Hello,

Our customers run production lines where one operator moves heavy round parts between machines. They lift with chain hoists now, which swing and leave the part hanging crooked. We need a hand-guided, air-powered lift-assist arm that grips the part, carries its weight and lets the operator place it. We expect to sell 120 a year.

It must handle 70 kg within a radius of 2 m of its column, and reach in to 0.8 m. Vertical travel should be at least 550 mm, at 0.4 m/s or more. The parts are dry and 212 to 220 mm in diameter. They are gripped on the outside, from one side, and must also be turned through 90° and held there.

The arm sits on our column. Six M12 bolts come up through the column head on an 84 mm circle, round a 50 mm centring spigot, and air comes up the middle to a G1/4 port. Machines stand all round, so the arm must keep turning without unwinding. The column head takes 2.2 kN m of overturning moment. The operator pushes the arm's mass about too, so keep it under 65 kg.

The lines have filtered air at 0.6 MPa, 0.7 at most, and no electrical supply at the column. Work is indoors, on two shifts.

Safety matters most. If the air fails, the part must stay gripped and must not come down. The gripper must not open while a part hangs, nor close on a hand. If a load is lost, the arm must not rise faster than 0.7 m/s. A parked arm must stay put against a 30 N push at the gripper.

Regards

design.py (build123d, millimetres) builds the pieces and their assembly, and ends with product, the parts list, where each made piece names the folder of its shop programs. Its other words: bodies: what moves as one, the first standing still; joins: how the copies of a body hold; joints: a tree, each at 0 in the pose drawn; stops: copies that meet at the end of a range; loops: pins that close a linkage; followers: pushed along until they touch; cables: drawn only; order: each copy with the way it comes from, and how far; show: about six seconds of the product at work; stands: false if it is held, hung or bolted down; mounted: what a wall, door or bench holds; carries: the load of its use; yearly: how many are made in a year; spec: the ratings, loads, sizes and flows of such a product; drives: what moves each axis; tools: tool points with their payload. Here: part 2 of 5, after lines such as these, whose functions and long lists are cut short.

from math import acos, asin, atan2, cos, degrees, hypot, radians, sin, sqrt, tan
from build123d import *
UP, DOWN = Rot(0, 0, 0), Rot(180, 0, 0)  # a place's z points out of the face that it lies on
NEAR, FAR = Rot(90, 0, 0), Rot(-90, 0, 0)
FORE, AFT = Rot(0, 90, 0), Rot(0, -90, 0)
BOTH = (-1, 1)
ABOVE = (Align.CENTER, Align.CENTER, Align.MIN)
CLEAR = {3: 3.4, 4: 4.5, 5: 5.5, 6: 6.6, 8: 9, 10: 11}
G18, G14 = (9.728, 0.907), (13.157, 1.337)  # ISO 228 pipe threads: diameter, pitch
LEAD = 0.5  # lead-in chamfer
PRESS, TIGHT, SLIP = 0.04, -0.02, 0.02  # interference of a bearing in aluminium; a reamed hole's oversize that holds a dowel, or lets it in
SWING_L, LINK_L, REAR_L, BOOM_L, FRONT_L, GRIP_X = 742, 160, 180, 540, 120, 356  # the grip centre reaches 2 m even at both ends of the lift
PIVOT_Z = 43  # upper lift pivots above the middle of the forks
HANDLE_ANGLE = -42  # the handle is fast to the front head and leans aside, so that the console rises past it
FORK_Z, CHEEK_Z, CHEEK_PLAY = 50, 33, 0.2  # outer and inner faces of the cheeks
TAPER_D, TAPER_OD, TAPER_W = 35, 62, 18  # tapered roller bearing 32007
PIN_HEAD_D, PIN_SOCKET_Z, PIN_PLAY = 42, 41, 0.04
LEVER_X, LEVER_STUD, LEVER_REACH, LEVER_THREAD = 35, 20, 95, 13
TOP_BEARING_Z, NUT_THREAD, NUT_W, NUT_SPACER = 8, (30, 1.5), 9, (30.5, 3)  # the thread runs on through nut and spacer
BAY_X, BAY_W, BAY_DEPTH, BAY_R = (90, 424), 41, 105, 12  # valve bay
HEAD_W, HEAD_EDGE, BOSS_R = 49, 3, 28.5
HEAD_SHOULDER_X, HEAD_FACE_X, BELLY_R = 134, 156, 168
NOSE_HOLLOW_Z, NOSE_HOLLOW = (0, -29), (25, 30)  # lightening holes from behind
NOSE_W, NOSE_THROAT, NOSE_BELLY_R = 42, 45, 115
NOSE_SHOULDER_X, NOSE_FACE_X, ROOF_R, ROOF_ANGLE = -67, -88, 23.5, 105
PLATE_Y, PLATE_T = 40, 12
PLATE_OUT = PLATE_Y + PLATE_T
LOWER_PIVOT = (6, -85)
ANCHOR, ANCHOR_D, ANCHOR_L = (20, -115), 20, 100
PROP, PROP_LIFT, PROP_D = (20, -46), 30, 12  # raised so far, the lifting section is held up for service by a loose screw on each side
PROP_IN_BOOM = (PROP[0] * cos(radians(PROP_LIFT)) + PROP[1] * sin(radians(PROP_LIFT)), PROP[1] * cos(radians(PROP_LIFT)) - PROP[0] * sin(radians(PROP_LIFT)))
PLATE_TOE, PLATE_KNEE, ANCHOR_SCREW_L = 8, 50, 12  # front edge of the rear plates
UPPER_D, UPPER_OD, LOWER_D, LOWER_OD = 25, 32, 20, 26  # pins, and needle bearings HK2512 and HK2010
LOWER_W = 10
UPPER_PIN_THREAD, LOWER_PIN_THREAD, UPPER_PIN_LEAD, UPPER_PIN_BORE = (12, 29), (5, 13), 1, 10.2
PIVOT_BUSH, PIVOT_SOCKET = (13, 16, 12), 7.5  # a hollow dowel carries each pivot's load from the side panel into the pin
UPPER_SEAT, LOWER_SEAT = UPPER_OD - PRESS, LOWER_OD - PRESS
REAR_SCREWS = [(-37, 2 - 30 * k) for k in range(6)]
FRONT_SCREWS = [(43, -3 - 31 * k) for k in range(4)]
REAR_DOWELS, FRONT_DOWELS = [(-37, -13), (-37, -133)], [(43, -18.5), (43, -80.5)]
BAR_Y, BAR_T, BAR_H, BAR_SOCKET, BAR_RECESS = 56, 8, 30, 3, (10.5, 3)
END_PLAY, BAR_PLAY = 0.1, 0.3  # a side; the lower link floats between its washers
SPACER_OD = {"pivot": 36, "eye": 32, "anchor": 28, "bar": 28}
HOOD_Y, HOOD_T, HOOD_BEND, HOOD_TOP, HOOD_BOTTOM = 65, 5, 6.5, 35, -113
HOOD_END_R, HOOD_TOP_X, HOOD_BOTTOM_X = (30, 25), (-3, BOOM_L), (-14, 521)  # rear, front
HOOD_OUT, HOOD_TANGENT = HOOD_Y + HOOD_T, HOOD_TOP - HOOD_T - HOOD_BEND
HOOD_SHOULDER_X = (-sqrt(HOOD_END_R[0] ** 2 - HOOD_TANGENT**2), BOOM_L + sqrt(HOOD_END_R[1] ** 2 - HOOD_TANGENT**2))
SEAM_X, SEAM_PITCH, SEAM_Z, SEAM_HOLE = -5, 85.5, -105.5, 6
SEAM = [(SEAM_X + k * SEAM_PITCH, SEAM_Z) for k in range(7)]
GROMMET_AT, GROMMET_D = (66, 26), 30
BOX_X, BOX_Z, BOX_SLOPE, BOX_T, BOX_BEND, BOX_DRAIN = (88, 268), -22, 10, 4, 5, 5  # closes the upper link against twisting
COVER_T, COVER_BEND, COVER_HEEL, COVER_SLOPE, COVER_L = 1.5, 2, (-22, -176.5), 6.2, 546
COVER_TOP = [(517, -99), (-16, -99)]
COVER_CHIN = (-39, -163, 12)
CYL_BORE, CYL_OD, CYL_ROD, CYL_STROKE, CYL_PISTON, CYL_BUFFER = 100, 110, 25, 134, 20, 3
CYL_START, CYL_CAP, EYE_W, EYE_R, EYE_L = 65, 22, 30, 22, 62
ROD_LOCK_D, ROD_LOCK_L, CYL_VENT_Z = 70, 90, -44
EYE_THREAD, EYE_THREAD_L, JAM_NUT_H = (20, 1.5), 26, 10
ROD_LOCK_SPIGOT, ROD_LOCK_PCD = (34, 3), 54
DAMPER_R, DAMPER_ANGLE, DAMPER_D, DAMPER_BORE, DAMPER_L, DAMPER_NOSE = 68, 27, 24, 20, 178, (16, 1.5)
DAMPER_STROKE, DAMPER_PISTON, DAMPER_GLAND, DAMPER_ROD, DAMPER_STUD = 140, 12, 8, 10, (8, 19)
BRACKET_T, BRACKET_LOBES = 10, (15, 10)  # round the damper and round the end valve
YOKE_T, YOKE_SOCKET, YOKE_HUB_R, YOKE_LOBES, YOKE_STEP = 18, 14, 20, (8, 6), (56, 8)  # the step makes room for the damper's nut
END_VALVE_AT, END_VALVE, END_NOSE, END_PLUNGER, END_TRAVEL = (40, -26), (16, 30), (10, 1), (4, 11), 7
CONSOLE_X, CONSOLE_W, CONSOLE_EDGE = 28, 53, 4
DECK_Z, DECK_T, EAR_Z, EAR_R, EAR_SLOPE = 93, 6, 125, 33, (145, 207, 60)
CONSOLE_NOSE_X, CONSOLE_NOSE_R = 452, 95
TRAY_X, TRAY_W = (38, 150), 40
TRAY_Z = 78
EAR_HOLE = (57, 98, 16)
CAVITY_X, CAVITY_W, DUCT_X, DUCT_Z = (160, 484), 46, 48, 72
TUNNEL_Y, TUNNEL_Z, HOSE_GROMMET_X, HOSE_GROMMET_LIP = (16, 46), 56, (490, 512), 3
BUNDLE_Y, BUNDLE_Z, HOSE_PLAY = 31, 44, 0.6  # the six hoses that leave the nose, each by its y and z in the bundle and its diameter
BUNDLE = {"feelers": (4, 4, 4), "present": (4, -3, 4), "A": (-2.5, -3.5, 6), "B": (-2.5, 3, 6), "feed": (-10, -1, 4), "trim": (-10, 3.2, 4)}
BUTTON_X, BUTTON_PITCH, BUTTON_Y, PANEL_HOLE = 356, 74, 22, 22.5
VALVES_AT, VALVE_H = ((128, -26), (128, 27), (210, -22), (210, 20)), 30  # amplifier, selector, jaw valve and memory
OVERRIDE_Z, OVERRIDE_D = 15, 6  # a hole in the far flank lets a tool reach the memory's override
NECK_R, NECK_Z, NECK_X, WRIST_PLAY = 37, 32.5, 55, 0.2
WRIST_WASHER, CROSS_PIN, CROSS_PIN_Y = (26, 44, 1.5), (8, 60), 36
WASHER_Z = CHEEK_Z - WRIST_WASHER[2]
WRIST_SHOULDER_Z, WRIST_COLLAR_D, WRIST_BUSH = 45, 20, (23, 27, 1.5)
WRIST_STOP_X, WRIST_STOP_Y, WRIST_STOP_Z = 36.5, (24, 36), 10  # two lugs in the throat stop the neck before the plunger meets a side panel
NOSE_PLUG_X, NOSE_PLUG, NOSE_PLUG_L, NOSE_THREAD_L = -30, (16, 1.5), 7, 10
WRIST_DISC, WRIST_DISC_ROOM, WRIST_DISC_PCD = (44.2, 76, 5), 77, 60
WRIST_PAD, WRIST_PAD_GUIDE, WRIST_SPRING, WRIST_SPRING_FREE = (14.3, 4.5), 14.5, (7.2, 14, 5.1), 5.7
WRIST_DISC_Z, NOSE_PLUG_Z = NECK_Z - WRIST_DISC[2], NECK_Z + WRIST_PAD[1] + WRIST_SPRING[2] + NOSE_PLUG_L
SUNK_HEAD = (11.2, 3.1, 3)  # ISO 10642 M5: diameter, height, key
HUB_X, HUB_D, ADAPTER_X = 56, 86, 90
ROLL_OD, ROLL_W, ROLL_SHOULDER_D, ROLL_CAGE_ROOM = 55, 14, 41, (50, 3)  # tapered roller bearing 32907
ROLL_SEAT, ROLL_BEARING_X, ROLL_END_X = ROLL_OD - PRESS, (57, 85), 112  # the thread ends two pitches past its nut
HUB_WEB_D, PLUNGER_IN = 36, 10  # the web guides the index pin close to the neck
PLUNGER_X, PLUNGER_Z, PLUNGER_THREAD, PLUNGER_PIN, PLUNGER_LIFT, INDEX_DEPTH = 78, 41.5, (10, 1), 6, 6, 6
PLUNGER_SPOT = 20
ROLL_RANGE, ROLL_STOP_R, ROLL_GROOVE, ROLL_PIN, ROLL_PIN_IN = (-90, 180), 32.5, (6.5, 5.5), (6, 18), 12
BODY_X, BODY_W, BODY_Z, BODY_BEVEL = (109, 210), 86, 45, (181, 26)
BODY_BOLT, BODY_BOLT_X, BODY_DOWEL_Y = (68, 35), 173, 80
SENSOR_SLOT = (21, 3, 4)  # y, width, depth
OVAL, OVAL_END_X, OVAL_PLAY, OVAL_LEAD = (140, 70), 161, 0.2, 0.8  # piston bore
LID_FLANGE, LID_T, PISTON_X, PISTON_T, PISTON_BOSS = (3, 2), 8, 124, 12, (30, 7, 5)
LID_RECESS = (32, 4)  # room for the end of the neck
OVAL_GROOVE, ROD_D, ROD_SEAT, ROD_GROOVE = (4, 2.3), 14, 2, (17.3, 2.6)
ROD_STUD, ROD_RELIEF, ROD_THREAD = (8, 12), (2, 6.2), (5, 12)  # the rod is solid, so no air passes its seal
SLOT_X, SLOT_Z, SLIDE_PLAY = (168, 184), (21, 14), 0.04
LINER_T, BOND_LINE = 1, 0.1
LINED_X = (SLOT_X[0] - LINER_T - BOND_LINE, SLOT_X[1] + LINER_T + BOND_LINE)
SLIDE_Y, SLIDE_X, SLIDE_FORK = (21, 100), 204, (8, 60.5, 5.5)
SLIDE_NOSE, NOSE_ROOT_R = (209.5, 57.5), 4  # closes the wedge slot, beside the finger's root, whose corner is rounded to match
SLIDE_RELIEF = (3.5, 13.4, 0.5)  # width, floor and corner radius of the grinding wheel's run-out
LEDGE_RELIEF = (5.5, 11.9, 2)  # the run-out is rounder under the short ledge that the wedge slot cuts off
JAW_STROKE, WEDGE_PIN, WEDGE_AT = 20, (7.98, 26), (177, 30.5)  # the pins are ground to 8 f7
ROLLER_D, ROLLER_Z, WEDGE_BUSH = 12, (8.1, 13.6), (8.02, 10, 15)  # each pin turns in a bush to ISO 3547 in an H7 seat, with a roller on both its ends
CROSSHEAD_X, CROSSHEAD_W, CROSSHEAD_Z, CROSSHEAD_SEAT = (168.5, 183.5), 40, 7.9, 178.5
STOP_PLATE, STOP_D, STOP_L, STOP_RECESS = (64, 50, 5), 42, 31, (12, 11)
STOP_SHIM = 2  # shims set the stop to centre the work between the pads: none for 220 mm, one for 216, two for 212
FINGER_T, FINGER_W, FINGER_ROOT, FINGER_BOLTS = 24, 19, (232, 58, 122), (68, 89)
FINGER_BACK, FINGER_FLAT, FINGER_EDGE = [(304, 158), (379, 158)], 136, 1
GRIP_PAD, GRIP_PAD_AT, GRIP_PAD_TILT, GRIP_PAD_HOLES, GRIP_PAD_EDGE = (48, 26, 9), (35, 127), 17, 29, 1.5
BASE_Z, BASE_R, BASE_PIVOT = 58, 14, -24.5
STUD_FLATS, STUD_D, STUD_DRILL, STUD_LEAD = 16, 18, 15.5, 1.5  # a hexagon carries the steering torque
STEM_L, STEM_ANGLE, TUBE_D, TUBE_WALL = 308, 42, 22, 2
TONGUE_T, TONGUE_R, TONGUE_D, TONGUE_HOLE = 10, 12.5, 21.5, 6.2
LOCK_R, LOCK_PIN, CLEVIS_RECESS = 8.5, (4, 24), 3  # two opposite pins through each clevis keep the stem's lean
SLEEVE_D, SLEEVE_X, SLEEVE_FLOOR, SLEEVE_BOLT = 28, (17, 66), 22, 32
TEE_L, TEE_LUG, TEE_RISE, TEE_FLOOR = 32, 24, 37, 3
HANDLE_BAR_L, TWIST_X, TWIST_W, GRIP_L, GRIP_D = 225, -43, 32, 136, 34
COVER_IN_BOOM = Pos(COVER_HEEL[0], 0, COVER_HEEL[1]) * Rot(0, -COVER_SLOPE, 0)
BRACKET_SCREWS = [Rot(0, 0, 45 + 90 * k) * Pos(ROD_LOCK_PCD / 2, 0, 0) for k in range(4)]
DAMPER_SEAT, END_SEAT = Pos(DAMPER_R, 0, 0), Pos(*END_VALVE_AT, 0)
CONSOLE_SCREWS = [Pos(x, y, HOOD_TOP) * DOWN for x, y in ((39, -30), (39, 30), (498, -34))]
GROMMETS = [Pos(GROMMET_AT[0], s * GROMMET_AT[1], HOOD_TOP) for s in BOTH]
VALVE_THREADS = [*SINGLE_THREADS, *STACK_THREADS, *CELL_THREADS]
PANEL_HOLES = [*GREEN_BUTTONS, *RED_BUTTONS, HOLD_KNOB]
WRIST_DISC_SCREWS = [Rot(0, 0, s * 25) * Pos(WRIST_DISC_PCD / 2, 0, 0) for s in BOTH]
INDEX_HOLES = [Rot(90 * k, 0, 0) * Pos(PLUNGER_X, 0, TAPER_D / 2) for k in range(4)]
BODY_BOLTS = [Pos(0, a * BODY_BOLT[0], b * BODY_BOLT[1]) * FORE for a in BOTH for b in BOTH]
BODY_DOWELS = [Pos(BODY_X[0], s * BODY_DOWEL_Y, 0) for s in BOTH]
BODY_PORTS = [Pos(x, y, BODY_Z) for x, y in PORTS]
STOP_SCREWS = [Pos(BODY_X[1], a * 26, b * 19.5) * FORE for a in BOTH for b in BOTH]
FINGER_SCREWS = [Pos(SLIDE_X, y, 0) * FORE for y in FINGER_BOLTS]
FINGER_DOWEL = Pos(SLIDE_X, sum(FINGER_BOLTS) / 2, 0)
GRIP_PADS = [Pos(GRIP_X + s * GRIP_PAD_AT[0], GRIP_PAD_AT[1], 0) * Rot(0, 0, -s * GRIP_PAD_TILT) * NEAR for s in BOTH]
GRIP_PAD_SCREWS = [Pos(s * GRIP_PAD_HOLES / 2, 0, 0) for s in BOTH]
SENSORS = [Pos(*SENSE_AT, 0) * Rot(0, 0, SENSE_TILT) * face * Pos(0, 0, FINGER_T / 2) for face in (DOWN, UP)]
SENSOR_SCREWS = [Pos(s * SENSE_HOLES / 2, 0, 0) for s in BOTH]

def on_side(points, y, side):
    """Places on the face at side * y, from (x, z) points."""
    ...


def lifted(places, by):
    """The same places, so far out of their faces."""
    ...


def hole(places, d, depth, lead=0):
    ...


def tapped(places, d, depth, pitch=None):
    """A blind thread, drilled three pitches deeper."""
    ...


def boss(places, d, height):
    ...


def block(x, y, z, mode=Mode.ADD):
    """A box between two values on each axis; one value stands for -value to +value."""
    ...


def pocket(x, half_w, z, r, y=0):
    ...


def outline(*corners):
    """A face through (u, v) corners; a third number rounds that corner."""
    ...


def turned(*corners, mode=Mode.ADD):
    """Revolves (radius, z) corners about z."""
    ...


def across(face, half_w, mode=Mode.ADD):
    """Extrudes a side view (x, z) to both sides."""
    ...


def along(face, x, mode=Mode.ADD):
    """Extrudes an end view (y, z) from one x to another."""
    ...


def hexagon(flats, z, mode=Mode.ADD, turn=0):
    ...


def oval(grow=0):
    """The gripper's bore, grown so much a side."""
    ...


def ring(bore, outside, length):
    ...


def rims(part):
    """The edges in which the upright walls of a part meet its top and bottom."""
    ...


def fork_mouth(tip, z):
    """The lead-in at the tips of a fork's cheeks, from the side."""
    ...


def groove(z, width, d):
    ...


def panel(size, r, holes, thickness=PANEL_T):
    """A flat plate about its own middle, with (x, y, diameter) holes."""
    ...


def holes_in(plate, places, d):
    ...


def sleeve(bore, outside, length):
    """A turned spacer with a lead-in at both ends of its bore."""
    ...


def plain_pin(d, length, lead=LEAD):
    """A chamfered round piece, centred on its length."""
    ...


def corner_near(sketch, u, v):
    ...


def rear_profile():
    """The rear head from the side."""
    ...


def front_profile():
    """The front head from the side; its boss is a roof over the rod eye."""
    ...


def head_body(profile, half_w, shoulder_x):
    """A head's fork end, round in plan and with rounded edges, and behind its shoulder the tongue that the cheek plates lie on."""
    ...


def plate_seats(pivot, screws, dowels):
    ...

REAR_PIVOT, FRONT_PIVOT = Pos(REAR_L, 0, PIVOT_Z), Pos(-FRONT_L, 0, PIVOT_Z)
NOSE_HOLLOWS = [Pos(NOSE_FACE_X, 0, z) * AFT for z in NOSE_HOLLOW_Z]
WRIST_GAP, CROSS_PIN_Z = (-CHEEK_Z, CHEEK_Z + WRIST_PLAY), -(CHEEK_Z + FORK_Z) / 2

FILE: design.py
def make_front_head():
    with BuildPart() as part:
        add(head_body(front_profile(), NOSE_W, NOSE_SHOULDER_X))
        block((-NOSE_THROAT, NOSE_W), NOSE_W, WRIST_GAP, Mode.SUBTRACT)
        across(fork_mouth(NOSE_W, WRIST_GAP), NOSE_W, Mode.SUBTRACT)
        for s in BOTH:
            block((-NOSE_THROAT, -WRIST_STOP_X), (s * WRIST_STOP_Y[0], s * WRIST_STOP_Y[1]), WRIST_STOP_Z)
        hole([Pos(0, 0, -FORK_Z) * DOWN], UPPER_D + SLIP, FORK_Z + WRIST_SHOULDER_Z, LEAD)
        hole([Pos(0, 0, FORK_Z)], WRIST_BUSH[0], FORK_Z, LEAD)
        hole([Pos(0, NOSE_W, CROSS_PIN_Z) * FAR], CROSS_PIN[0] + TIGHT, NOSE_W - CROSS_PIN_Y + CROSS_PIN[1] + 2)
        hole([Pos(NOSE_PLUG_X, 0, FORK_Z)], NOSE_PLUG[0], NOSE_THREAD_L)
        hole([Pos(NOSE_PLUG_X, 0, FORK_Z)], WRIST_PAD_GUIDE, FORK_Z - CHEEK_Z)
        hole(NOSE_HOLLOWS, *NOSE_HOLLOW)
        plate_seats(FRONT_PIVOT, FRONT_SCREWS, FRONT_DOWELS)
    return part.part


def rear_plate_outline():
    back = HEAD_SHOULDER_X - REAR_L
    with BuildSketch() as face:
        add(outline((back, -BELLY_R - 1), (PLATE_TOE, -BELLY_R - 1), (PLATE_KNEE, ANCHOR[1], 30), (BOSS_R, 0), (back, 0)))
        Circle(BELLY_R, mode=Mode.INTERSECT)
        add(Pos(-REAR_L, -PIVOT_Z) * rear_profile() & outline((back, -10), (BOSS_R + 1, -10), (BOSS_R + 1, BOSS_R + 1), (back, BOSS_R + 1)))
        fillet(corner_near(face, PLATE_TOE, -BELLY_R), 16)
    return face.sketch


def front_plate_outline():
    front = NOSE_SHOULDER_X + FRONT_L
    with BuildSketch() as face:
        add(outline((-BOSS_R, 0), (-16, -NOSE_BELLY_R - 1), (front, -NOSE_BELLY_R - 1), (front, 0)))
        Circle(NOSE_BELLY_R, mode=Mode.INTERSECT)
        Circle(BOSS_R)
        add(Pos(FRONT_L, -PIVOT_Z) * front_profile() & outline((0, -1), (front, -1), (front, BOSS_R + 1), (0, BOSS_R + 1)))
        fillet(corner_near(face, -16, -NOSE_BELLY_R), 12)
    return face.sketch


TOE_ANGLE = atan2(PLATE_KNEE - PLATE_TOE, ANCHOR[1] + BELLY_R + 1)
ANCHOR_EDGE = (PLATE_KNEE - ANCHOR[0]) * cos(TOE_ANGLE)
ANCHOR_SCREWS = {s: Pos(ANCHOR[0], s * (PLATE_Y + PLATE_T / 2), ANCHOR[1]) * Rot(0, 90 + degrees(TOE_ANGLE), 0) for s in BOTH}  # square to the edge, from the pin's axis


def cheek_plate(face, screws, dowels, side, anchor=False):
    """The plate on that side, about the upper pivot: needle bearing seats, counterbored screws, blind dowel holes."""
    inside = lambda points: [p * DOWN for p in on_side(points, PLATE_Y, side)]
    with BuildPart() as part:
        extrude(Plane.XZ.offset(-side * PLATE_Y) * face, amount=PLATE_T, dir=(0, side, 0))
        hole(inside([(0, 0)]), UPPER_SEAT, PLATE_T, LEAD)
        hole(on_side([LOWER_PIVOT], PLATE_OUT, side), LOWER_SEAT, LOWER_W, LEAD)
        hole(inside([LOWER_PIVOT]), LOWER_D + 1, PLATE_T)
        hole(inside(dowels), 8 + SLIP, 8, LEAD)
        hole(on_side(screws, PLATE_OUT, side), CLEAR[6], PLATE_T)
        hole(on_side(screws, PLATE_OUT, side), 11, 6.2)
        if anchor:  # its pin slides out with the arm raised, so that the cylinder can be changed from below
            hole(inside([ANCHOR]), ANCHOR_D + SLIP, PLATE_T, LEAD)
            hole([ANCHOR_SCREWS[side] * DOWN], 6, ANCHOR_EDGE + 1)
            tapped(on_side([PROP], PLATE_OUT, side), PROP_D, PLATE_T)
    return part.part


def make_rear_plate_near():
    return cheek_plate(rear_plate_outline(), REAR_SCREWS, REAR_DOWELS, -1, anchor=True)


def make_rear_plate_far():
    return mirror(make_rear_plate_near(), Plane.XZ)


def make_front_plate_near():
    return cheek_plate(front_plate_outline(), FRONT_SCREWS, FRONT_DOWELS, -1)


def make_front_plate_far():
    return mirror(make_front_plate_near(), Plane.XZ)


# ================================================================ parallelogram
def link_pin(d, length, thread, depth, lead=LEAD):
    with BuildPart() as part:
        plain_pin(d, length, lead)
        tapped([Pos(0, 0, length / 2), Pos(0, 0, -length / 2) * DOWN], thread, depth)
    return part.part


def make_upper_pin():
    with BuildPart() as part:
        add(link_pin(UPPER_D, 2 * HOOD_Y, *UPPER_PIN_THREAD, UPPER_PIN_LEAD))
        hole([Pos(0, 0, HOOD_Y), Pos(0, 0, -HOOD_Y) * DOWN], PIVOT_BUSH[1] + SLIP, PIVOT_SOCKET, LEAD)
        hole([Pos(0, 0, HOOD_Y)], UPPER_PIN_BORE, 2 * HOOD_Y)
    return part.part


def make_lower_pin():
    return link_pin(LOWER_D, 2 * (BAR_Y + BAR_SOCKET), *LOWER_PIN_THREAD)


def make_pivot_spacer():
    return sleeve(UPPER_D + 0.1, SPACER_OD["pivot"], HOOD_Y - PLATE_OUT - END_PLAY)


def make_eye_spacer():
    return sleeve(UPPER_D + 0.1, SPACER_OD["eye"], PLATE_Y - EYE_W / 2 - 2 * END_PLAY)


def make_anchor_spacer():
    return sleeve(ANCHOR_D + 0.1, SPACER_OD["anchor"], PLATE_Y - EYE_W / 2 - END_PLAY)


def make_bar_washer():
    return sleeve(LOWER_D + 0.1, SPACER_OD["bar"], BAR_Y - PLATE_OUT - BAR_PLAY)


BAR_ENDS = [Pos(s * BOOM_L / 2, 0, 0) for s in BOTH]


def make_link_bar():
    with BuildPart() as part:
        with BuildSketch():
            SlotCenterToCenter(BOOM_L, BAR_H)
        extrude(amount=BAR_T)
        hole([p * DOWN for p in BAR_ENDS], LOWER_D + SLIP, BAR_SOCKET, LEAD)
        hole(lifted(BAR_ENDS, BAR_T), *BAR_RECESS)
        hole(lifted(BAR_ENDS, BAR_T), CLEAR[5], BAR_T)
    return part.part


EYE_SET_SCREW = Pos(EYE_THREAD_L / 2 - EYE_L, 0, EYE_W / 2)


def make_rod_eye():
    with BuildPart() as part:
        with BuildSketch() as side:
            Circle(EYE_R)
            Rectangle(EYE_L, EYE_W, align=(Align.MAX, Align.CENTER))
            fillet(side.vertices().filter_by(lambda v: -EYE_R < v.X < 0), 10)
        extrude(amount=EYE_W / 2, both=True)
        hole([Pos(0, 0, EYE_W / 2)], UPPER_SEAT, EYE_W, LEAD)
        tapped([Pos(-EYE_L, 0, 0) * AFT], EYE_THREAD[0], EYE_THREAD_L + 4, EYE_THREAD[1])
        hole([EYE_SET_SCREW], 6, EYE_W / 2)
    return part.part


def lobed(hub_r, lobes):
    """The outline of bracket and yoke: tangents round the rod, the end valve and the damper."""
    circles = [(0, 0, hub_r), (*END_VALVE_AT, lobes[1]), (DAMPER_R, 0, lobes[0])]
    touching = []
    for a, b in zip(circles, circles[1:] + circles[:1]):
        out = atan2(b[1] - a[1], b[0] - a[0]) - acos((a[2] - b[2]) / hypot(b[0] - a[0], b[1] - a[1]))
        touching += [(x + r * cos(out), y + r * sin(out)) for x, y, r in (a, b)]
    with BuildSketch() as face:
        with BuildLine():
            for k in (0, 2, 4):
                flank = Line(touching[k], touching[k + 1])
                TangentArc(touching[k + 1], touching[(k + 2) % 6], tangent=flank % 1)
        make_face()
    return face.sketch


def make_damper_bracket():
    with BuildPart() as part:
        extrude(lobed(ROD_LOCK_D / 2, BRACKET_LOBES), amount=BRACKET_T)
        hole([DOWN], ROD_LOCK_SPIGOT[0] + 0.1, BRACKET_T, LEAD)
        hole(lifted(BRACKET_SCREWS, BRACKET_T), CLEAR[6], BRACKET_T)
        hole([DAMPER_SEAT * DOWN], DAMPER_NOSE[0], BRACKET_T)
        hole([END_SEAT * DOWN], END_NOSE[0], BRACKET_T)
    return part.part


def make_damper_yoke():  # the jam nut clamps it on the rod's shoulder
    with BuildPart() as part:
        extrude(lobed(YOKE_HUB_R, YOKE_LOBES), amount=YOKE_T)
        block((YOKE_STEP[0], 2 * DAMPER_R), DAMPER_R, (YOKE_STEP[1], YOKE_T), Mode.SUBTRACT)
        hole([DOWN], CYL_ROD + SLIP, YOKE_SOCKET, LEAD)
        hole([DOWN], EYE_THREAD[0] + 0.5, YOKE_T)
        hole([DAMPER_SEAT * DOWN], DAMPER_STUD[0] + 0.4, YOKE_T)
    return part.part


def hood_flank():
    """The flat of the upper link's side, below its bend."""
    def touch(x, r, centre, way):
        angle = atan2(HOOD_BOTTOM, x - centre) + way * acos(r / hypot(x - centre, HOOD_BOTTOM))
        return centre + r * cos(angle), r * sin(angle)

    rear, front = map(touch, HOOD_BOTTOM_X, HOOD_END_R, (0, BOOM_L), BOTH)
    shoulders = [(x, HOOD_TANGENT) for x in HOOD_SHOULDER_X]
    with BuildSketch() as face:
        with BuildLine():
            Polyline(rear, (HOOD_BOTTOM_X[0], HOOD_BOTTOM), (HOOD_BOTTOM_X[1], HOOD_BOTTOM), front)
            RadiusArc(front, shoulders[1], -HOOD_END_R[1])
            Line(*shoulders)
            RadiusArc(shoulders[0], rear, -HOOD_END_R[0])
        make_face()
    return face.sketch


def hood_corner():
    """The far bend of the upper link; its ends, straight in the blank, wind round it."""
    axis = Pos(0, HOOD_Y - HOOD_BEND, HOOD_TANGENT)
    with BuildPart() as part:
        with BuildSketch(mode=Mode.PRIVATE) as quarter:
            Circle(HOOD_BEND + HOOD_T)
            Circle(HOOD_BEND, mode=Mode.SUBTRACT)
            Rectangle(HOOD_Y, HOOD_Y, align=(Align.MIN, Align.MIN), mode=Mode.INTERSECT)
        along(Pos(HOOD_Y - HOOD_BEND, HOOD_TANGENT) * quarter.sketch, (-HOOD_END_R[0], BOOM_L + HOOD_END_R[1]))
        for low, high, out in zip(HOOD_SHOULDER_X, HOOD_TOP_X, (-50, BOOM_L + 50)):
            ends = [(turn, low + (high - low) * turn / 90) for turn in range(-15, 106, 15)]
            loft([axis * Rot(turn, 0, 0) * outline((x, HOOD_BEND - 2), (out, HOOD_BEND - 2), (out, HOOD_BEND + 2 * HOOD_T), (x, HOOD_BEND + 2 * HOOD_T))
                  for turn, x in ends], mode=Mode.SUBTRACT)
    return part.part


HOOD_TOP_HOLES = [*((p, CLEAR[5]) for p in CONSOLE_SCREWS), *((p, GROMMET_D) for p in GROMMETS)]
HOOD_PIVOTS, HOOD_PIVOT_D = [(0, 0), (BOOM_L, 0)], PIVOT_BUSH[1] + SLIP


def top_holes(side):
    """x, distance from the middle and diameter of the plain holes in that side panel's top flange."""
    return [(place.position.X, abs(place.position.Y), d) for place, d in HOOD_TOP_HOLES if side * place.position.Y > 0]

def side_panel(side):
    """One half of the upper link, lying on the far side; the two top flanges are welded together under the console."""
    with BuildPart() as part:
        extrude(Plane.XZ.offset(-HOOD_Y) * hood_flank(), amount=HOOD_T, dir=(0, 1, 0))
        add(hood_corner())
        block(HOOD_TOP_X, (0, HOOD_Y - HOOD_BEND), (HOOD_TOP - HOOD_T, HOOD_TOP))
        hole(on_side(HOOD_PIVOTS, HOOD_OUT, 1), HOOD_PIVOT_D, HOOD_T)
        hole(on_side(SEAM, HOOD_OUT, 1), 5, HOOD_T)
        hole(on_side([PROP_IN_BOOM], HOOD_OUT, 1), PROP_D + 1, HOOD_T)
        for x, y, d in top_holes(side):
            hole([Pos(x, y, HOOD_TOP)], d, HOOD_T)
        hole([Pos(p.position.X, abs(p.position.Y), HOOD_TOP) for p in VALVE_THREADS if side * p.position.Y > 0], 4, HOOD_T)
    return part.part


def make_side_panel_near():
    return mirror(side_panel(-1), Plane.XZ)


def make_side_panel_far():
    return side_panel(1)


BOX_IN_BOOM = Pos(BOX_X[0], 0, BOX_Z) * Rot(0, -BOX_SLOPE, 0)
BOX_L, BOX_DRAIN_X = (BOX_X[1] - BOX_X[0]) / cos(radians(BOX_SLOPE)), 3 * (BOX_BEND + BOX_T)


def box_wall():
    """An end wall of the torque box from the front; it fills the upper link's section."""
    top, r = HOOD_TOP - HOOD_T, HOOD_BEND + 1
    return outline((-HOOD_Y, BOX_Z), (HOOD_Y, BOX_Z), (HOOD_Y, top, r), (-HOOD_Y, top, r))


def make_torque_box():
    """A floor that slopes over the cylinder, with both ends folded up."""
    (back, front), slope, out = BOX_X, radians(BOX_SLOPE), BOX_BEND + BOX_T
    floor = lambda x, up=0: BOX_Z + (x - back) * tan(slope) + up / cos(slope)
    with BuildPart() as part:
        across(outline((back, HOOD_TOP), (back, floor(back), out), (front, floor(front), out), (front, HOOD_TOP), (front - BOX_T, HOOD_TOP),
                       (front - BOX_T, floor(front - BOX_T, BOX_T), BOX_BEND), (back + BOX_T, floor(back + BOX_T, BOX_T), BOX_BEND), (back + BOX_T, HOOD_TOP)), HOOD_Y)
        along(box_wall(), BOX_X, Mode.INTERSECT)
        hole([BOX_IN_BOOM * Pos(BOX_DRAIN_X, 0, 0) * DOWN], BOX_DRAIN, BOX_T)
    return part.part


def in_cover(x, z):
    """A point of the side view, along and above the lower cover's floor."""
    p = (COVER_IN_BOOM.inverse() * Pos(x, 0, z)).position
    return p.X, p.Z


def cover_flank(start=0):
    knee = COVER_BEND + COVER_T
    foot = [(0, start), (COVER_L, start)] if start < knee else []
    return outline((0, knee), *foot, (COVER_L, knee), *(in_cover(*p) for p in COVER_TOP), (*in_cover(*COVER_CHIN[:2]), COVER_CHIN[2]))


def make_lower_cover():
    out, high = HOOD_OUT + COVER_T, -HOOD_BOTTOM
    with BuildPart() as part:
        along(outline((-out, high), (-out, 0, COVER_BEND + COVER_T), (out, 0, COVER_BEND + COVER_T), (out, high), (HOOD_OUT, high),
                      (HOOD_OUT, COVER_T, COVER_BEND), (-HOOD_OUT, COVER_T, COVER_BEND), (-HOOD_OUT, high)), (-HOOD_END_R[0], COVER_L + HOOD_END_R[1]))
        across(cover_flank(), out + 1, Mode.INTERSECT)
        hole(on_side([in_cover(*p) for p in SEAM], out, 1), SEAM_HOLE, 2 * out)
    return part.part


# ================================================================ console
CONSOLE_END_X = CONSOLE_NOSE_X + CONSOLE_NOSE_R


def console_profile():
    with BuildSketch() as side:
        with Locations((CONSOLE_NOSE_X, DECK_Z - CONSOLE_NOSE_R)):
            Circle(CONSOLE_NOSE_R)
        add(outline((CONSOLE_NOSE_X, HOOD_TOP), (CONSOLE_END_X, HOOD_TOP), (CONSOLE_END_X, EAR_Z), (CONSOLE_NOSE_X, EAR_Z)), mode=Mode.INTERSECT)
        add(outline((CONSOLE_X, HOOD_TOP), (CONSOLE_NOSE_X, HOOD_TOP), (CONSOLE_NOSE_X, DECK_Z), (EAR_SLOPE[1], DECK_Z, EAR_SLOPE[2]),
                    (EAR_SLOPE[0], EAR_Z, EAR_SLOPE[2]), (CONSOLE_X, EAR_Z, EAR_R)))
    return side.sketch


def grommet_seat():
    (back, front), near, far = HOSE_GROMMET_X, TUNNEL_Y[0] - HOSE_GROMMET_LIP, TUNNEL_Y[1] + HOSE_GROMMET_LIP
    return Pos(0, 0, HOOD_TOP) * outline(*((x, y, 3.5) for x, y in ((back, near), (front, near), (front, far), (back, far))))


def make_console():
    with BuildPart() as part:
        across(console_profile(), CONSOLE_W)
        flanks = part.faces().filter_by(Axis.Y)
        fillet(flanks.edges().filter_by(lambda e: e.center().Z > HOOD_TOP + 1), CONSOLE_EDGE)
        block((CONSOLE_X, BUTTON_X), TRAY_W, (DECK_Z, EAR_Z), Mode.SUBTRACT)
        pocket(TRAY_X, TRAY_W, (TRAY_Z, EAR_Z), BAY_R)
        hole(on_side([EAR_HOLE[:2]], CONSOLE_W, 1), EAR_HOLE[2], CONSOLE_W)
        # hollow underneath: valves, the duct from the grommets and the tunnel through the nose
        pocket(CAVITY_X, CAVITY_W, (HOOD_TOP, DECK_Z - DECK_T), BAY_R)
        pocket((DUCT_X, BUTTON_X), CAVITY_W, (HOOD_TOP, DUCT_Z), BAY_R)
        block((CONSOLE_NOSE_X, CONSOLE_END_X), TUNNEL_Y, (HOOD_TOP, TUNNEL_Z), Mode.SUBTRACT)
        extrude(grommet_seat(), amount=TUNNEL_Z - HOOD_TOP, mode=Mode.SUBTRACT)
        hole(PANEL_HOLES, PANEL_HOLE, DECK_T)
        hole(on_side([(VALVES_AT[3][0], HOOD_TOP + OVERRIDE_Z)], CONSOLE_W, 1), OVERRIDE_D, CONSOLE_W - CAVITY_W)
        tapped(CONSOLE_SCREWS, 5, 14)
    return part.part


# ================================================================ wrist
ROLL_NUT_X = ROLL_BEARING_X[1] + ROLL_W
NECK_PROFILE = [(NECK_R, -NECK_R), (NECK_R, NECK_X - LEAD), (NECK_R - LEAD, NECK_X), (ROLL_SHOULDER_D / 2, NECK_X), (ROLL_SHOULDER_D / 2, ROLL_BEARING_X[0]),
                (TAPER_D / 2, ROLL_BEARING_X[0]), (TAPER_D / 2, ROLL_NUT_X - 3.5), (TAPER_D / 2 - LEAD, ROLL_NUT_X - 3),
                (NUT_THREAD[0] / 2, ROLL_NUT_X - 3), (NUT_THREAD[0] / 2, ROLL_END_X - 1), (NUT_THREAD[0] / 2 - 1, ROLL_END_X)]
NECK_RELIEF = (ROLL_NUT_X - 1.5, 3, NUT_THREAD[0] - 2.2)
ROLL_STOP = Pos(NECK_X, -ROLL_STOP_R, 0) * FORE
WASHER_SEAT = WRIST_WASHER[1] + 0.2


def make_wrist_neck():
    with BuildPart() as blank:
        turned((0, -NECK_R), *NECK_PROFILE, (0, ROLL_END_X))
        groove(*NECK_RELIEF)
    with BuildPart() as part:
        add(FORE * blank.part)
        with BuildSketch():
            Circle(NECK_R)
            Rectangle(2 * ROLL_END_X, 2 * NECK_R + 2, align=(Align.MIN, Align.CENTER))
        extrude(amount=NECK_Z, both=True, mode=Mode.INTERSECT)
        hole(lifted([DOWN], NECK_Z), WASHER_SEAT, NECK_Z - WASHER_Z)
        hole(lifted([UP], NECK_Z), WRIST_DISC_ROOM, NECK_Z - WASHER_Z)
        with BuildSketch(Plane.XY.offset(WRIST_DISC_Z)):
            Circle(WRIST_DISC_ROOM / 2)
            Circle(WRIST_WASHER[1] / 2, mode=Mode.SUBTRACT)
        extrude(amount=WRIST_DISC[2], mode=Mode.SUBTRACT)
        tapped(lifted(WRIST_DISC_SCREWS, WRIST_DISC_Z), 5, 13)
        hole(lifted([UP, DOWN], WASHER_Z), UPPER_SEAT, PLATE_T, LEAD)
        hole([Pos(0, 0, NECK_Z)], UPPER_D + 1, 2 * NECK_Z)
        hole(INDEX_HOLES, PLUNGER_PIN + 0.1, INDEX_DEPTH)
        hole([ROLL_STOP], ROLL_PIN[0] + TIGHT, ROLL_PIN_IN)
    return part.part


def make_wrist_disc():
    mouths = lifted(WRIST_DISC_SCREWS, WRIST_DISC[2])
    with BuildPart() as part:
        add(ring(*WRIST_DISC))
        hole(mouths, CLEAR[5], WRIST_DISC[2], (SUNK_HEAD[0] - CLEAR[5]) / 2)
    return part.part


WRIST_PIN_PROFILE = [(UPPER_D / 2 - LEAD, -FORK_Z), (UPPER_D / 2, LEAD - FORK_Z), (UPPER_D / 2, WRIST_SHOULDER_Z - 1.5), (UPPER_D / 2 - 1, WRIST_SHOULDER_Z - 0.5),
                     (WRIST_COLLAR_D / 2, WRIST_SHOULDER_Z - 0.5), (WRIST_COLLAR_D / 2, BASE_Z), (STUD_D / 2, BASE_Z),
                     (STUD_D / 2, BASE_Z + 2 * BASE_R - STUD_LEAD), (STUD_D / 2 - STUD_LEAD, BASE_Z + 2 * BASE_R)]
STUD_SCREW = Pos(0, 0, BASE_Z + BASE_R) * FORE
WRIST_PIN_HOLES = Pos(0, -UPPER_D / 2, CROSS_PIN_Z) * NEAR, Rot(0, 0, HANDLE_ANGLE) * STUD_SCREW * Pos(0, 0, STUD_FLATS / 2)


def stud_section():
    with BuildSketch() as six:
        RegularPolygon((STUD_FLATS - PIN_PLAY) / 2, 6, major_radius=False, rotation=HANDLE_ANGLE + 30)
    return six.sketch


def make_wrist_pin():  # it stands still in the fork and carries the handle; the neck turns on its hardened journal
    with BuildPart() as part:
        turned((0, -FORK_Z), *WRIST_PIN_PROFILE, (0, WRIST_PIN_PROFILE[-1][1]))
        with BuildSketch(Plane.XY.offset(BASE_Z)):
            Circle(UPPER_D / 2)
            add(stud_section(), mode=Mode.SUBTRACT)
        extrude(amount=2 * BASE_R, mode=Mode.SUBTRACT)
        hole(WRIST_PIN_HOLES[:1], CROSS_PIN[0] + SLIP, UPPER_D)
        hole(WRIST_PIN_HOLES[1:], 6, STUD_D)
    return part.part


def make_wrist_bush():
    seat, flange, t = WRIST_BUSH
    low, r = WRIST_SHOULDER_Z + 0.5 - FORK_Z, (seat + 0.04) / 2
    with BuildPart() as part:
        turned((0, low), (r - LEAD, low), (r, low + LEAD), (r, 0), (flange / 2, 0), (flange / 2, t), (0, t))
        hole([Pos(0, 0, t)], WRIST_COLLAR_D + 0.2, t - low)
    return part.part


def roll_groove():
    """The stop dowel's way through the roll range, seen along the neck."""
    over = degrees(asin((ROLL_GROOVE[0] - ROLL_PIN[0]) / 2 / ROLL_STOP_R))
    with BuildSketch() as face:
        with BuildLine(mode=Mode.PRIVATE):
            way = CenterArc((0, 0), ROLL_STOP_R, 180 - ROLL_RANGE[1] + over, ROLL_RANGE[1] - ROLL_RANGE[0] - 2 * over)
        SlotArc(way, ROLL_GROOVE[0])
    return face.sketch


def make_roll_hub():
    with BuildPart() as part:
        block((ADAPTER_X, BODY_X[0]), BODY_W, BODY_Z)
        boss([Pos(HUB_X, 0, 0) * FORE], HUB_D, ADAPTER_X - HUB_X)
        chamfer(part.edges().sort_by(Axis.X)[0], 1)
        hole([Pos(HUB_X, 0, 0) * AFT], ROLL_SEAT, ROLL_BEARING_X[0] + ROLL_W - HUB_X, LEAD)
        hole([Pos(BODY_X[0], 0, 0) * FORE], ROLL_SEAT, BODY_X[0] - ROLL_BEARING_X[1], LEAD)
        hole([Pos(ROLL_BEARING_X[0] + ROLL_W, 0, 0) * AFT, Pos(ROLL_BEARING_X[1], 0, 0) * FORE], *ROLL_CAGE_ROOM)
        hole([Pos(HUB_X, 0, 0) * AFT], HUB_WEB_D, BODY_X[0] - HUB_X)
        along(roll_groove(), (HUB_X, HUB_X + ROLL_GROOVE[1]), Mode.SUBTRACT)
        hole([Pos(PLUNGER_X, 0, BODY_Z)], PLUNGER_SPOT, BODY_Z - PLUNGER_Z)
        tapped([Pos(PLUNGER_X, 0, PLUNGER_Z)], PLUNGER_THREAD[0], PLUNGER_IN + 2, PLUNGER_THREAD[1])
        hole([Pos(PLUNGER_X, 0, PLUNGER_Z)], PLUNGER_PIN + 0.05, PLUNGER_Z)
        hole([Pos(BODY_X[0], 0, 0) * p for p in BODY_BOLTS], 8, BODY_X[0] - ADAPTER_X)
        hole([p * FORE for p in BODY_DOWELS], 6 + TIGHT, 11, LEAD)
    return part.part


# ================================================================ gripper
ROD_SEAL_X = (OVAL_END_X + LINED_X[0] - ROD_GROOVE[1]) / 2


def make_gripper_body():
    back, front = BODY_X
    with BuildPart() as part:
        across(outline((back, -BODY_Z), (BODY_BEVEL[0], -BODY_Z), (front, -BODY_BEVEL[1]), (front, BODY_BEVEL[1]), (BODY_BEVEL[0], BODY_Z), (back, BODY_Z)), BODY_W)
        block(LINED_X, BODY_W, SLOT_Z[0], Mode.SUBTRACT)
        block((SLOT_X[0], front), BODY_W, SLOT_Z[1], Mode.SUBTRACT)
        along(oval(), (back, OVAL_END_X), Mode.SUBTRACT)
        along(oval(LID_FLANGE[0]), (back, back + LID_FLANGE[1]), Mode.SUBTRACT)
        chamfer(part.faces().filter_by(Axis.X).filter_by_position(Axis.X, back + 1, back + 3)[0].inner_wires()[0].edges(), OVAL_LEAD)
        hole([Pos(OVAL_END_X, 0, 0) * AFT], ROD_D + 0.1, SLOT_X[0] - OVAL_END_X)
        hole([Pos(ROD_SEAL_X, 0, 0) * AFT], *ROD_GROOVE)
        hole([Pos(front, 0, 0) * p for p in BODY_BOLTS], CLEAR[8], front - back)
        hole([Pos(front, 0, 0) * p for p in BODY_BOLTS], 14, front - BODY_BOLT_X)
        hole([p * AFT for p in BODY_DOWELS], 6 + SLIP, 11, LEAD)
        hole(BODY_PORTS, G18[0], 7)  # G1/8 to ISO 228
        hole(BODY_PORTS, 8.8, 8.5)
        hole(BODY_PORTS, 3, 14)
        tapped(STOP_SCREWS, 4, 11)
        y, width, depth = SENSOR_SLOT
        for s in BOTH:
            block(BODY_X, (s * y - width / 2, s * y + width / 2), (BODY_Z - depth, BODY_Z), Mode.SUBTRACT)
    return part.part


def make_way_liner():
    with BuildPart() as part:
        block((0, LINER_T), BODY_W, SLOT_Z)
    return part.part


LID_GROOVE_X = BODY_X[0] + LID_FLANGE[1]
PISTON_GROOVE_X = PISTON_X + (PISTON_T - OVAL_GROOVE[0]) / 2


def oval_plug(x, groove_x):
    """A plate that slides in the gripper's bore, with the groove for its sealing ring."""
    along(oval(-OVAL_PLAY / 2), x)
    along(oval() - oval(-OVAL_PLAY / 2 - OVAL_GROOVE[1]), (groove_x, groove_x + OVAL_GROOVE[0]), Mode.SUBTRACT)


def make_gripper_lid():
    with BuildPart() as part:
        oval_plug((BODY_X[0], BODY_X[0] + LID_T), LID_GROOVE_X)
        along(oval(LID_FLANGE[0] - 0.2), (BODY_X[0], BODY_X[0] + LID_FLANGE[1]))
        hole([Pos(BODY_X[0], 0, 0) * AFT], *LID_RECESS)
    return part.part


PISTON_NOSE_X = PISTON_X + PISTON_T + PISTON_BOSS[2]


def make_gripper_piston():
    with BuildPart() as part:
        oval_plug((PISTON_X, PISTON_X + PISTON_T), PISTON_GROOVE_X)
        boss([Pos(PISTON_NOSE_X, 0, 0) * AFT], PISTON_BOSS[0], PISTON_T + sum(PISTON_BOSS[1:]))
        hole([Pos(PISTON_NOSE_X, 0, 0) * FORE], ROD_D + 0.05, ROD_SEAT)
        tapped([Pos(PISTON_NOSE_X - ROD_SEAT, 0, 0) * FORE], ROD_STUD[0], ROD_STUD[1] + 2)
    return part.part


PISTON_ROD_L = CROSSHEAD_X[0] - PISTON_NOSE_X + ROD_SEAT


def make_piston_rod():
    r, stud, end = ROD_D / 2, ROD_STUD[0] / 2, -ROD_STUD[1]
    with BuildPart() as part:
        turned((0, end), (stud - 1, end), (stud, end + 1), (stud, 0), (r - LEAD, 0), (r, LEAD), (r, PISTON_ROD_L - LEAD), (r - LEAD, PISTON_ROD_L), (0, PISTON_ROD_L))
        groove(-ROD_RELIEF[0] / 2, *ROD_RELIEF)
        tapped([Pos(0, 0, PISTON_ROD_L)], *ROD_THREAD)
    return part.part


WEDGE_PINS = [Pos(WEDGE_AT[0], s * WEDGE_AT[1], 0) for s in BOTH]


def make_crosshead():
    with BuildPart() as part:
        with BuildSketch(Plane.YZ.offset(CROSSHEAD_X[0])):
            RectangleRounded(2 * CROSSHEAD_W, 2 * CROSSHEAD_Z, SLIDE_FORK[2] - 0.5)
        extrude(amount=CROSSHEAD_X[1] - CROSSHEAD_X[0])
        hole(lifted(WEDGE_PINS, CROSSHEAD_Z), WEDGE_BUSH[1], 2 * CROSSHEAD_Z, LEAD)
        hole([Pos(CROSSHEAD_X[1], 0, 0) * FORE], CLEAR[5], CROSSHEAD_X[1] - CROSSHEAD_X[0])
        hole([Pos(CROSSHEAD_X[1], 0, 0) * FORE], 9, CROSSHEAD_X[1] - CROSSHEAD_SEAT)
    return part.part


def make_wedge_pin():
    with BuildPart() as part:
        plain_pin(*WEDGE_PIN)
    return part.part


def make_wedge_roller():
    return ring(WEDGE_PIN[0] + TIGHT, ROLLER_D, ROLLER_Z[1] - ROLLER_Z[0])


WEDGE_MIDDLE = (WEDGE_AT[0] + JAW_STROKE / 2, WEDGE_AT[1] + JAW_STROKE / 2)


def wedge_slot():
    with BuildSketch() as face:
        with Locations(WEDGE_MIDDLE):
            SlotCenterToCenter(JAW_STROKE * sqrt(2) + 0.4, ROLLER_D + 0.1, rotation=45)
    return face.sketch


def make_jaw_slide():
    back, step = SLOT_X[0] + SLIDE_PLAY, SLOT_X[1] - SLIDE_PLAY
    with BuildPart() as part:
        block((back, step), SLIDE_Y, SLOT_Z[0] - 0.2)
        extrude(outline((step, SLIDE_Y[0]), (SLIDE_NOSE[0], SLIDE_Y[0]), SLIDE_NOSE, (SLIDE_X, SLIDE_NOSE[1], NOSE_ROOT_R), (SLIDE_X, SLIDE_Y[1]), (step, SLIDE_Y[1])),
                amount=SLOT_Z[1] - SLIDE_PLAY, both=True)
        for (width, floor, r), end in ((SLIDE_RELIEF, SLIDE_Y[1]), (LEDGE_RELIEF, WEDGE_MIDDLE[1])):
            with BuildSketch(Plane.XZ.offset(-end)):
                with Locations(*((step + width / 2, s * (floor + SLOT_Z[0]) / 2) for s in BOTH)):
                    RectangleRounded(width, SLOT_Z[0] - floor, r)
            extrude(amount=end - SLIDE_Y[0], mode=Mode.SUBTRACT)
        with BuildSketch(Plane.YZ.offset(SLOT_X[0])):  # room for the crosshead
            with Locations((SLIDE_FORK[1], 0)):
                RectangleRounded(SLIDE_Y[1], 2 * SLIDE_FORK[0], SLIDE_FORK[2], align=(Align.MAX, Align.CENTER))
        extrude(amount=SLIDE_NOSE[0] - SLOT_X[0], mode=Mode.SUBTRACT)
        extrude(wedge_slot(), amount=SLOT_Z[0], both=True, mode=Mode.SUBTRACT)
        tapped(FINGER_SCREWS, 8, 20)
        hole([FINGER_DOWEL * FORE], 6 + TIGHT, 11, LEAD)
    return part.part


def make_finger():
    tilt = radians(GRIP_PAD_TILT)
    face_y = lambda x: GRIP_PAD_AT[1] + (GRIP_PAD_AT[0] - abs(x - GRIP_X)) * tan(tilt)
    flat = GRIP_PAD_AT[0] - (FINGER_FLAT - GRIP_PAD_AT[1]) / tan(tilt)
    tip_x = GRIP_X + GRIP_PAD_AT[0] + (GRIP_PAD[0] / 2 + 1) * cos(tilt)
    root_x, root_in, root_out = FINGER_ROOT
    with BuildPart() as part:
        extrude(outline((SLIDE_X, root_in, NOSE_ROOT_R), (root_x, root_in), (root_x, face_y(root_x), 7), (GRIP_X - flat, FINGER_FLAT, 10), (GRIP_X + flat, FINGER_FLAT, 10),
                        (tip_x, face_y(tip_x)), (tip_x, face_y(tip_x) + FINGER_W, 2), *reversed(FINGER_BACK),
                        (SLIDE_X, root_out, 4)), amount=FINGER_T / 2, both=True)
        chamfer(rims(part), FINGER_EDGE)
        hole(lifted(FINGER_SCREWS, root_x - SLIDE_X), CLEAR[8], root_x - SLIDE_X)
        hole([FINGER_DOWEL * AFT], 6 + SLIP, 11)
        tapped([pad * p for pad in GRIP_PADS for p in GRIP_PAD_SCREWS], 4, 10)
        tapped([valve * p for valve in SENSORS for p in SENSOR_SCREWS], 3, 8)
    return part.part


def make_grip_pad():
    length, width, t = GRIP_PAD
    with BuildPart() as part:
        with BuildSketch():
            RectangleRounded(length, width, 3)
        extrude(amount=t)
        chamfer(part.edges().group_by(Axis.Z)[-1], GRIP_PAD_EDGE)
        hole(lifted(GRIP_PAD_SCREWS, t), CLEAR[4], t)
        hole(lifted(GRIP_PAD_SCREWS, t), 9, 5)
    return part.part


STOP_BASE = Pos(BODY_X[1], 0, 0) * FORE * Rot(0, 0, 90)


def make_stop_plate():
    return panel(STOP_PLATE[:2], 4, [*holes_in(STOP_BASE, STOP_SCREWS, CLEAR[4]), (0, 0, 5)], STOP_PLATE[2])


def make_stop_shim():
    return ring(CLEAR[5], STOP_D, STOP_SHIM)


def make_work_stop():
    with BuildPart() as part:
        turned((0, 0), (STOP_D / 2, 0), (STOP_D / 2, STOP_L, 2), (0, STOP_L))
        hole([Pos(0, 0, STOP_L)], CLEAR[5], STOP_L)
        hole([Pos(0, 0, STOP_L)], STOP_RECESS[0], STOP_L - STOP_RECESS[1])
    return part.part


# ================================================================ handle
def clevis(pivot, half_w, lean):
    """Clamp screw through a fork: counterbore and clearance in the near cheek, thread in the far one; the lock pins lie in line with the stem."""
    near = pivot * Pos(0, -half_w, 0) * NEAR
    hole([near], 6, 2 * half_w)
    hole([near], CLEAR[6], half_w)
    hole([near], 11, CLEVIS_RECESS)
    hole([near * Rot(0, 0, lean) * Pos(s * LOCK_R, 0, 0) for s in BOTH], LOCK_PIN[0] + TIGHT, 2 * half_w)


def make_handle_base():
    mid = BASE_Z + BASE_R
    with BuildPart() as part:
        boss([Pos(0, 0, BASE_Z)], 2 * BASE_R, 2 * BASE_R)
        block((BASE_PIVOT, 0), BASE_R, (BASE_Z, mid + BASE_R))
        boss([Pos(BASE_PIVOT, BASE_R, mid) * NEAR], 2 * BASE_R, 2 * BASE_R)
        block((BASE_PIVOT - BASE_R, BASE_PIVOT + TONGUE_R + 1), TONGUE_T / 2, (BASE_Z, mid + BASE_R), Mode.SUBTRACT)
        hole([Pos(0, 0, BASE_Z) * DOWN], STUD_DRILL, 2 * BASE_R, STUD_LEAD)
        hexagon(STUD_FLATS, (BASE_Z, mid + BASE_R), Mode.SUBTRACT, 30)
        clevis(Pos(BASE_PIVOT, 0, mid), BASE_R, 180 - STEM_ANGLE)
        hole([STUD_SCREW * Pos(0, 0, BASE_R)], CLEAR[6], BASE_R)
        hole([STUD_SCREW * Pos(0, 0, BASE_R)], 11, 1.5)
    return part.part


def make_stem_end():
    with BuildPart() as tongue:
        block((0, SLEEVE_X[0]), TONGUE_T / 2, TONGUE_R)
        boss([Pos(0, TONGUE_T / 2, 0) * NEAR], 2 * TONGUE_R, TONGUE_T)
        Cylinder(TONGUE_D / 2, 4 * SLEEVE_X[0], rotation=(0, 90, 0), mode=Mode.INTERSECT)
    with BuildPart() as part:
        boss([Pos(SLEEVE_X[0], 0, 0) * FORE], SLEEVE_D, SLEEVE_X[1] - SLEEVE_X[0])
        chamfer(part.edges().sort_by(Axis.X)[-1], 1)
        add(tongue.part)
        hole([Pos(SLEEVE_X[1], 0, 0) * FORE], TUBE_D + 0.1, SLEEVE_X[1] - SLEEVE_FLOOR, LEAD)
        hole(on_side([(0, 0)], TONGUE_T / 2, -1), TONGUE_HOLE, TONGUE_T)
        hole(on_side([(s * LOCK_R, 0) for s in BOTH], TONGUE_T / 2, -1), LOCK_PIN[0] + SLIP, TONGUE_T)
        hole(on_side([(SLEEVE_BOLT, 0)], SLEEVE_D / 2, -1), CLEAR[5], SLEEVE_D)
    return part.part


STEM_TUBE_L = STEM_L - 2 * SLEEVE_FLOOR
STEM_TUBE_HOLES = [(SLEEVE_BOLT - SLEEVE_FLOOR, 0), (STEM_TUBE_L - SLEEVE_BOLT + SLEEVE_FLOOR, 0)]


def make_stem():
    with BuildPart() as part:
        add(FORE * ring(TUBE_D - 2 * TUBE_WALL, TUBE_D, STEM_TUBE_L))
        hole(on_side(STEM_TUBE_HOLES, TUBE_D / 2, -1), CLEAR[5], TUBE_D)
    return part.part


def make_handle_bar():
    return ring(TUBE_D - 2 * TUBE_WALL, TUBE_D, HANDLE_BAR_L)


TEE_SET_SCREW = Pos(0, 0, SLEEVE_X[0] - TEE_RISE) * DOWN


def make_handle_tee():
    half = TEE_LUG / 2
    with BuildPart() as part:
        boss([Pos(-TEE_L / 2, 0, 0) * FORE], SLEEVE_D, TEE_L)
        block(half, half, (-TEE_RISE, 0))
        boss([Pos(0, half, -TEE_RISE) * NEAR], TEE_LUG, TEE_LUG)
        block(half, TONGUE_T / 2, (-TEE_RISE - half, -TEE_RISE + SLEEVE_X[0]), Mode.SUBTRACT)
        hole([Pos(-TEE_L / 2, 0, 0) * AFT], TUBE_D + 0.1, TEE_L - TEE_FLOOR, LEAD)
        clevis(Pos(0, 0, -TEE_RISE), half, -STEM_ANGLE)
        hole([TEE_SET_SCREW], 6, TEE_RISE - SLEEVE_X[0])
    return part.part


# ================================================================ standard parts
CAP_HEAD = {3: (5.5, 3, 2.5), 4: (7, 4, 3), 5: (8.5, 5, 4), 6: (10, 6, 5), 8: (13, 8, 6)}  # ISO 4762: diameter, height, key
BUTTON_HEAD = {4: (7.6, 2.2, 2.5), 5: (9.5, 2.75, 3), 6: (10.5, 3.3, 4), 10: (17.5, 5.5, 6), 12: (21, 6.6, 8)}  # ISO 7380


def cap_screw(d, length):
    head, high, key = CAP_HEAD[d]
    with BuildPart() as part:
        turned((0, -length), (0.4 * d, -length), (d / 2, 0.1 * d - length), (d / 2, 0), (head / 2, 0), (head / 2, 0.9 * high), (0.45 * head, high), (0, high))
        hexagon(key, (0.45 * high, high), Mode.SUBTRACT)
    return part.part

def button_screw(d, length):
    head, high, key = BUTTON_HEAD[d]
    with BuildPart() as part:
        with BuildSketch(Plane.XZ):
            with BuildLine():
                Polyline((0.65 * key, high), (0, high), (0, -length), (0.4 * d, -length), (d / 2, 0.1 * d - length), (d / 2, 0), (head / 2, 0), (head / 2, 0.15 * high))
                RadiusArc((head / 2, 0.15 * high), (0.65 * key, high), -0.6 * head)
            make_face()
        revolve(axis=Axis.Z)
        hexagon(key, (0.35 * high, high), Mode.SUBTRACT)
    return part.part


def sunk_screw(d, length):
    head, high, key = SUNK_HEAD
    with BuildPart() as part:
        turned((0, -length), (0.4 * d, -length), (d / 2, 0.1 * d - length), (d / 2, -high), (head / 2, 0), (0, 0))
        hexagon(key, (-0.7 * high, 0), Mode.SUBTRACT)
    return part.part


def make_wrist_pad():
    with BuildPart() as part:
        boss([UP], *WRIST_PAD)
    return part.part


def set_screw(d, length, key):
    with BuildPart() as part:
        turned((0, -length), (d / 2 - 0.6, -length), (d / 2, 0.6 - length), (d / 2, 0), (0, 0))
        hexagon(key, (-0.4 * length, 0), Mode.SUBTRACT)
    return part.part


def dowel(d, length):
    with BuildPart() as part:
        turned((0, 0), (0.4 * d, 0), (d / 2, 0.1 * d), (d / 2, length - 0.1 * d), (0.4 * d, length), (0, length))
    return part.part


def nut(d, flats, high, collar=0):
    with BuildPart() as part:
        hexagon(flats, (0, high))
        if collar:
            boss([UP], flats - 0.5, high + collar)
        hole([DOWN], d, high + collar)
    return part.part


def ring_nut(d, outside, high, slots):
    with BuildPart() as part:
        turned((d / 2, 0), (outside / 2, 0), (outside / 2, high - 1), (outside / 2 - 1, high), (d / 2, high))
        with PolarLocations(outside / 2, slots):
            Box(3, 5 if slots == 4 else 2.5, high, align=ABOVE, mode=Mode.SUBTRACT)
    return part.part


def o_ring(bore, cord):
    with BuildPart() as part:
        Torus((bore + cord) / 2, cord / 2)
    return part.part


def make_oval_ring():
    middle = oval(1.5 - OVAL_PLAY / 2 - OVAL_GROOVE[1]).wire()
    with BuildPart() as part:
        with BuildSketch(Plane(middle @ 0, z_dir=middle % 0)):
            Circle(1.5)
        sweep(path=middle)
    return part.part


def taper_bearing(bore, outside, width):
    """Cone with its rollers, and cup; the cone's back stands on z = 0."""
    wide, narrow, short = 0.35 * bore / 2 + 0.65 * outside / 2, 0.6 * bore / 2 + 0.4 * outside / 2, 0.2 * width
    with BuildPart() as cone:
        turned((bore / 2, 0, 0.6), (wide, 0), (wide, short), (narrow, width), (bore / 2, width))
    with BuildPart() as cup:
        turned((wide + 0.03, short), (outside / 2, short), (outside / 2, width, 0.6), (narrow + 0.03, width))
    return cone.part, cup.part


def make_grommet():
    r = GROMMET_D / 2
    with BuildPart() as part:
        turned((r - 2, 2), (r + 2, 2), (r + 2, 0), (r, 0), (r, -HOOD_T), (r + 2, -HOOD_T), (r + 2, -HOOD_T - 2), (r - 2, -HOOD_T - 2))
    return part.part


def make_hose_grommet():
    with BuildPart() as part:
        extrude(grommet_seat(), amount=TUNNEL_Z - HOOD_TOP)
        for y, z, d in BUNDLE.values():
            hole([Pos(HOSE_GROMMET_X[1], BUNDLE_Y + y, BUNDLE_Z + z) * FORE], d + HOSE_PLAY, HOSE_GROMMET_X[1] - HOSE_GROMMET_X[0])
    return part.part


def clamp_lever(stud):
    with BuildPart() as part:
        turned((0, -stud), (4.2, -stud), (5, 0.8 - stud), (5, 0), (9.5, 0), (9.5, 10), (12, 10), (12, 29), (10, 39, 1.5), (6, 39), (6, 42, 1), (0, 42))
        for x, z, wide, high in ((4, 29, 17, 18), (LEVER_REACH, 57.5, 11, 7)):
            with BuildSketch(Plane.YZ.offset(x)):
                with Locations((0, z)):
                    RectangleRounded(wide, high, 2.5)
        loft()
        hexagon(4, (39, 42), Mode.SUBTRACT)
    return part.part


def cable_tie(d):
    with BuildPart() as part:
        add(ring(d, d + 2.4, 4))
        block((d / 2 + 0.5, d / 2 + 5), 2.5, (0, 4))
    return part.part


# ================================================================ pneumatic units
COLLET = 6  # height of a push-in port; a port is its place and its hose's diameter
REGULATOR_DEPTH = 39


def ports(face, reach, **spots):
    """4 mm ports on one upright face of a valve, so far from its middle, each by its place across the face and its height."""
    normal = (face * Pos(0, 0, 1)).position
    return {name: (Pos(normal * reach + Vector(abs(normal.Y), abs(normal.X)) * u + Vector(0, 0, z)) * face, 4) for name, (u, z) in spots.items()}


PORTS_OF = {
    "manifold": {"in": (Pos(-20, 6, -30) * DOWN, 8), "main": (Pos(-20, 24, -30) * DOWN, 8), "pilot": (Pos(-31, 0, -13) * AFT, 4)},
    "regulator": {"in": (Pos(10, 0, -REGULATOR_DEPTH) * DOWN, 8), "out": (Pos(10, 13, -REGULATOR_DEPTH) * DOWN, 8), "gauge": (Pos(20, 0, -34) * FORE, 4)},
    "balancer": {"in": (Pos(17, 0, -13) * FORE, 4), "on": (Pos(-17, 0, -13) * AFT, 4), "out": (Pos(0, 10, -45) * DOWN, 4), "gauge": (Pos(17, 0, -34) * FORE, 4)},
    "gauge": {"in": (Pos(0, 0, -28) * DOWN, 4)},
    "amplifier": {"in": (Pos(-30, 7, 22) * AFT, 8), "out": (Pos(-30, -7, 22) * AFT, 8), "on": (Pos(30, 13, 13) * FORE, 6), "pilot": (Pos(7, 19, 14) * FAR, 4)},
    "blocking": {"in": (Pos(0, -10, 12) * NEAR, 8), **ports(AFT, 11, pilot=(0, 22))},
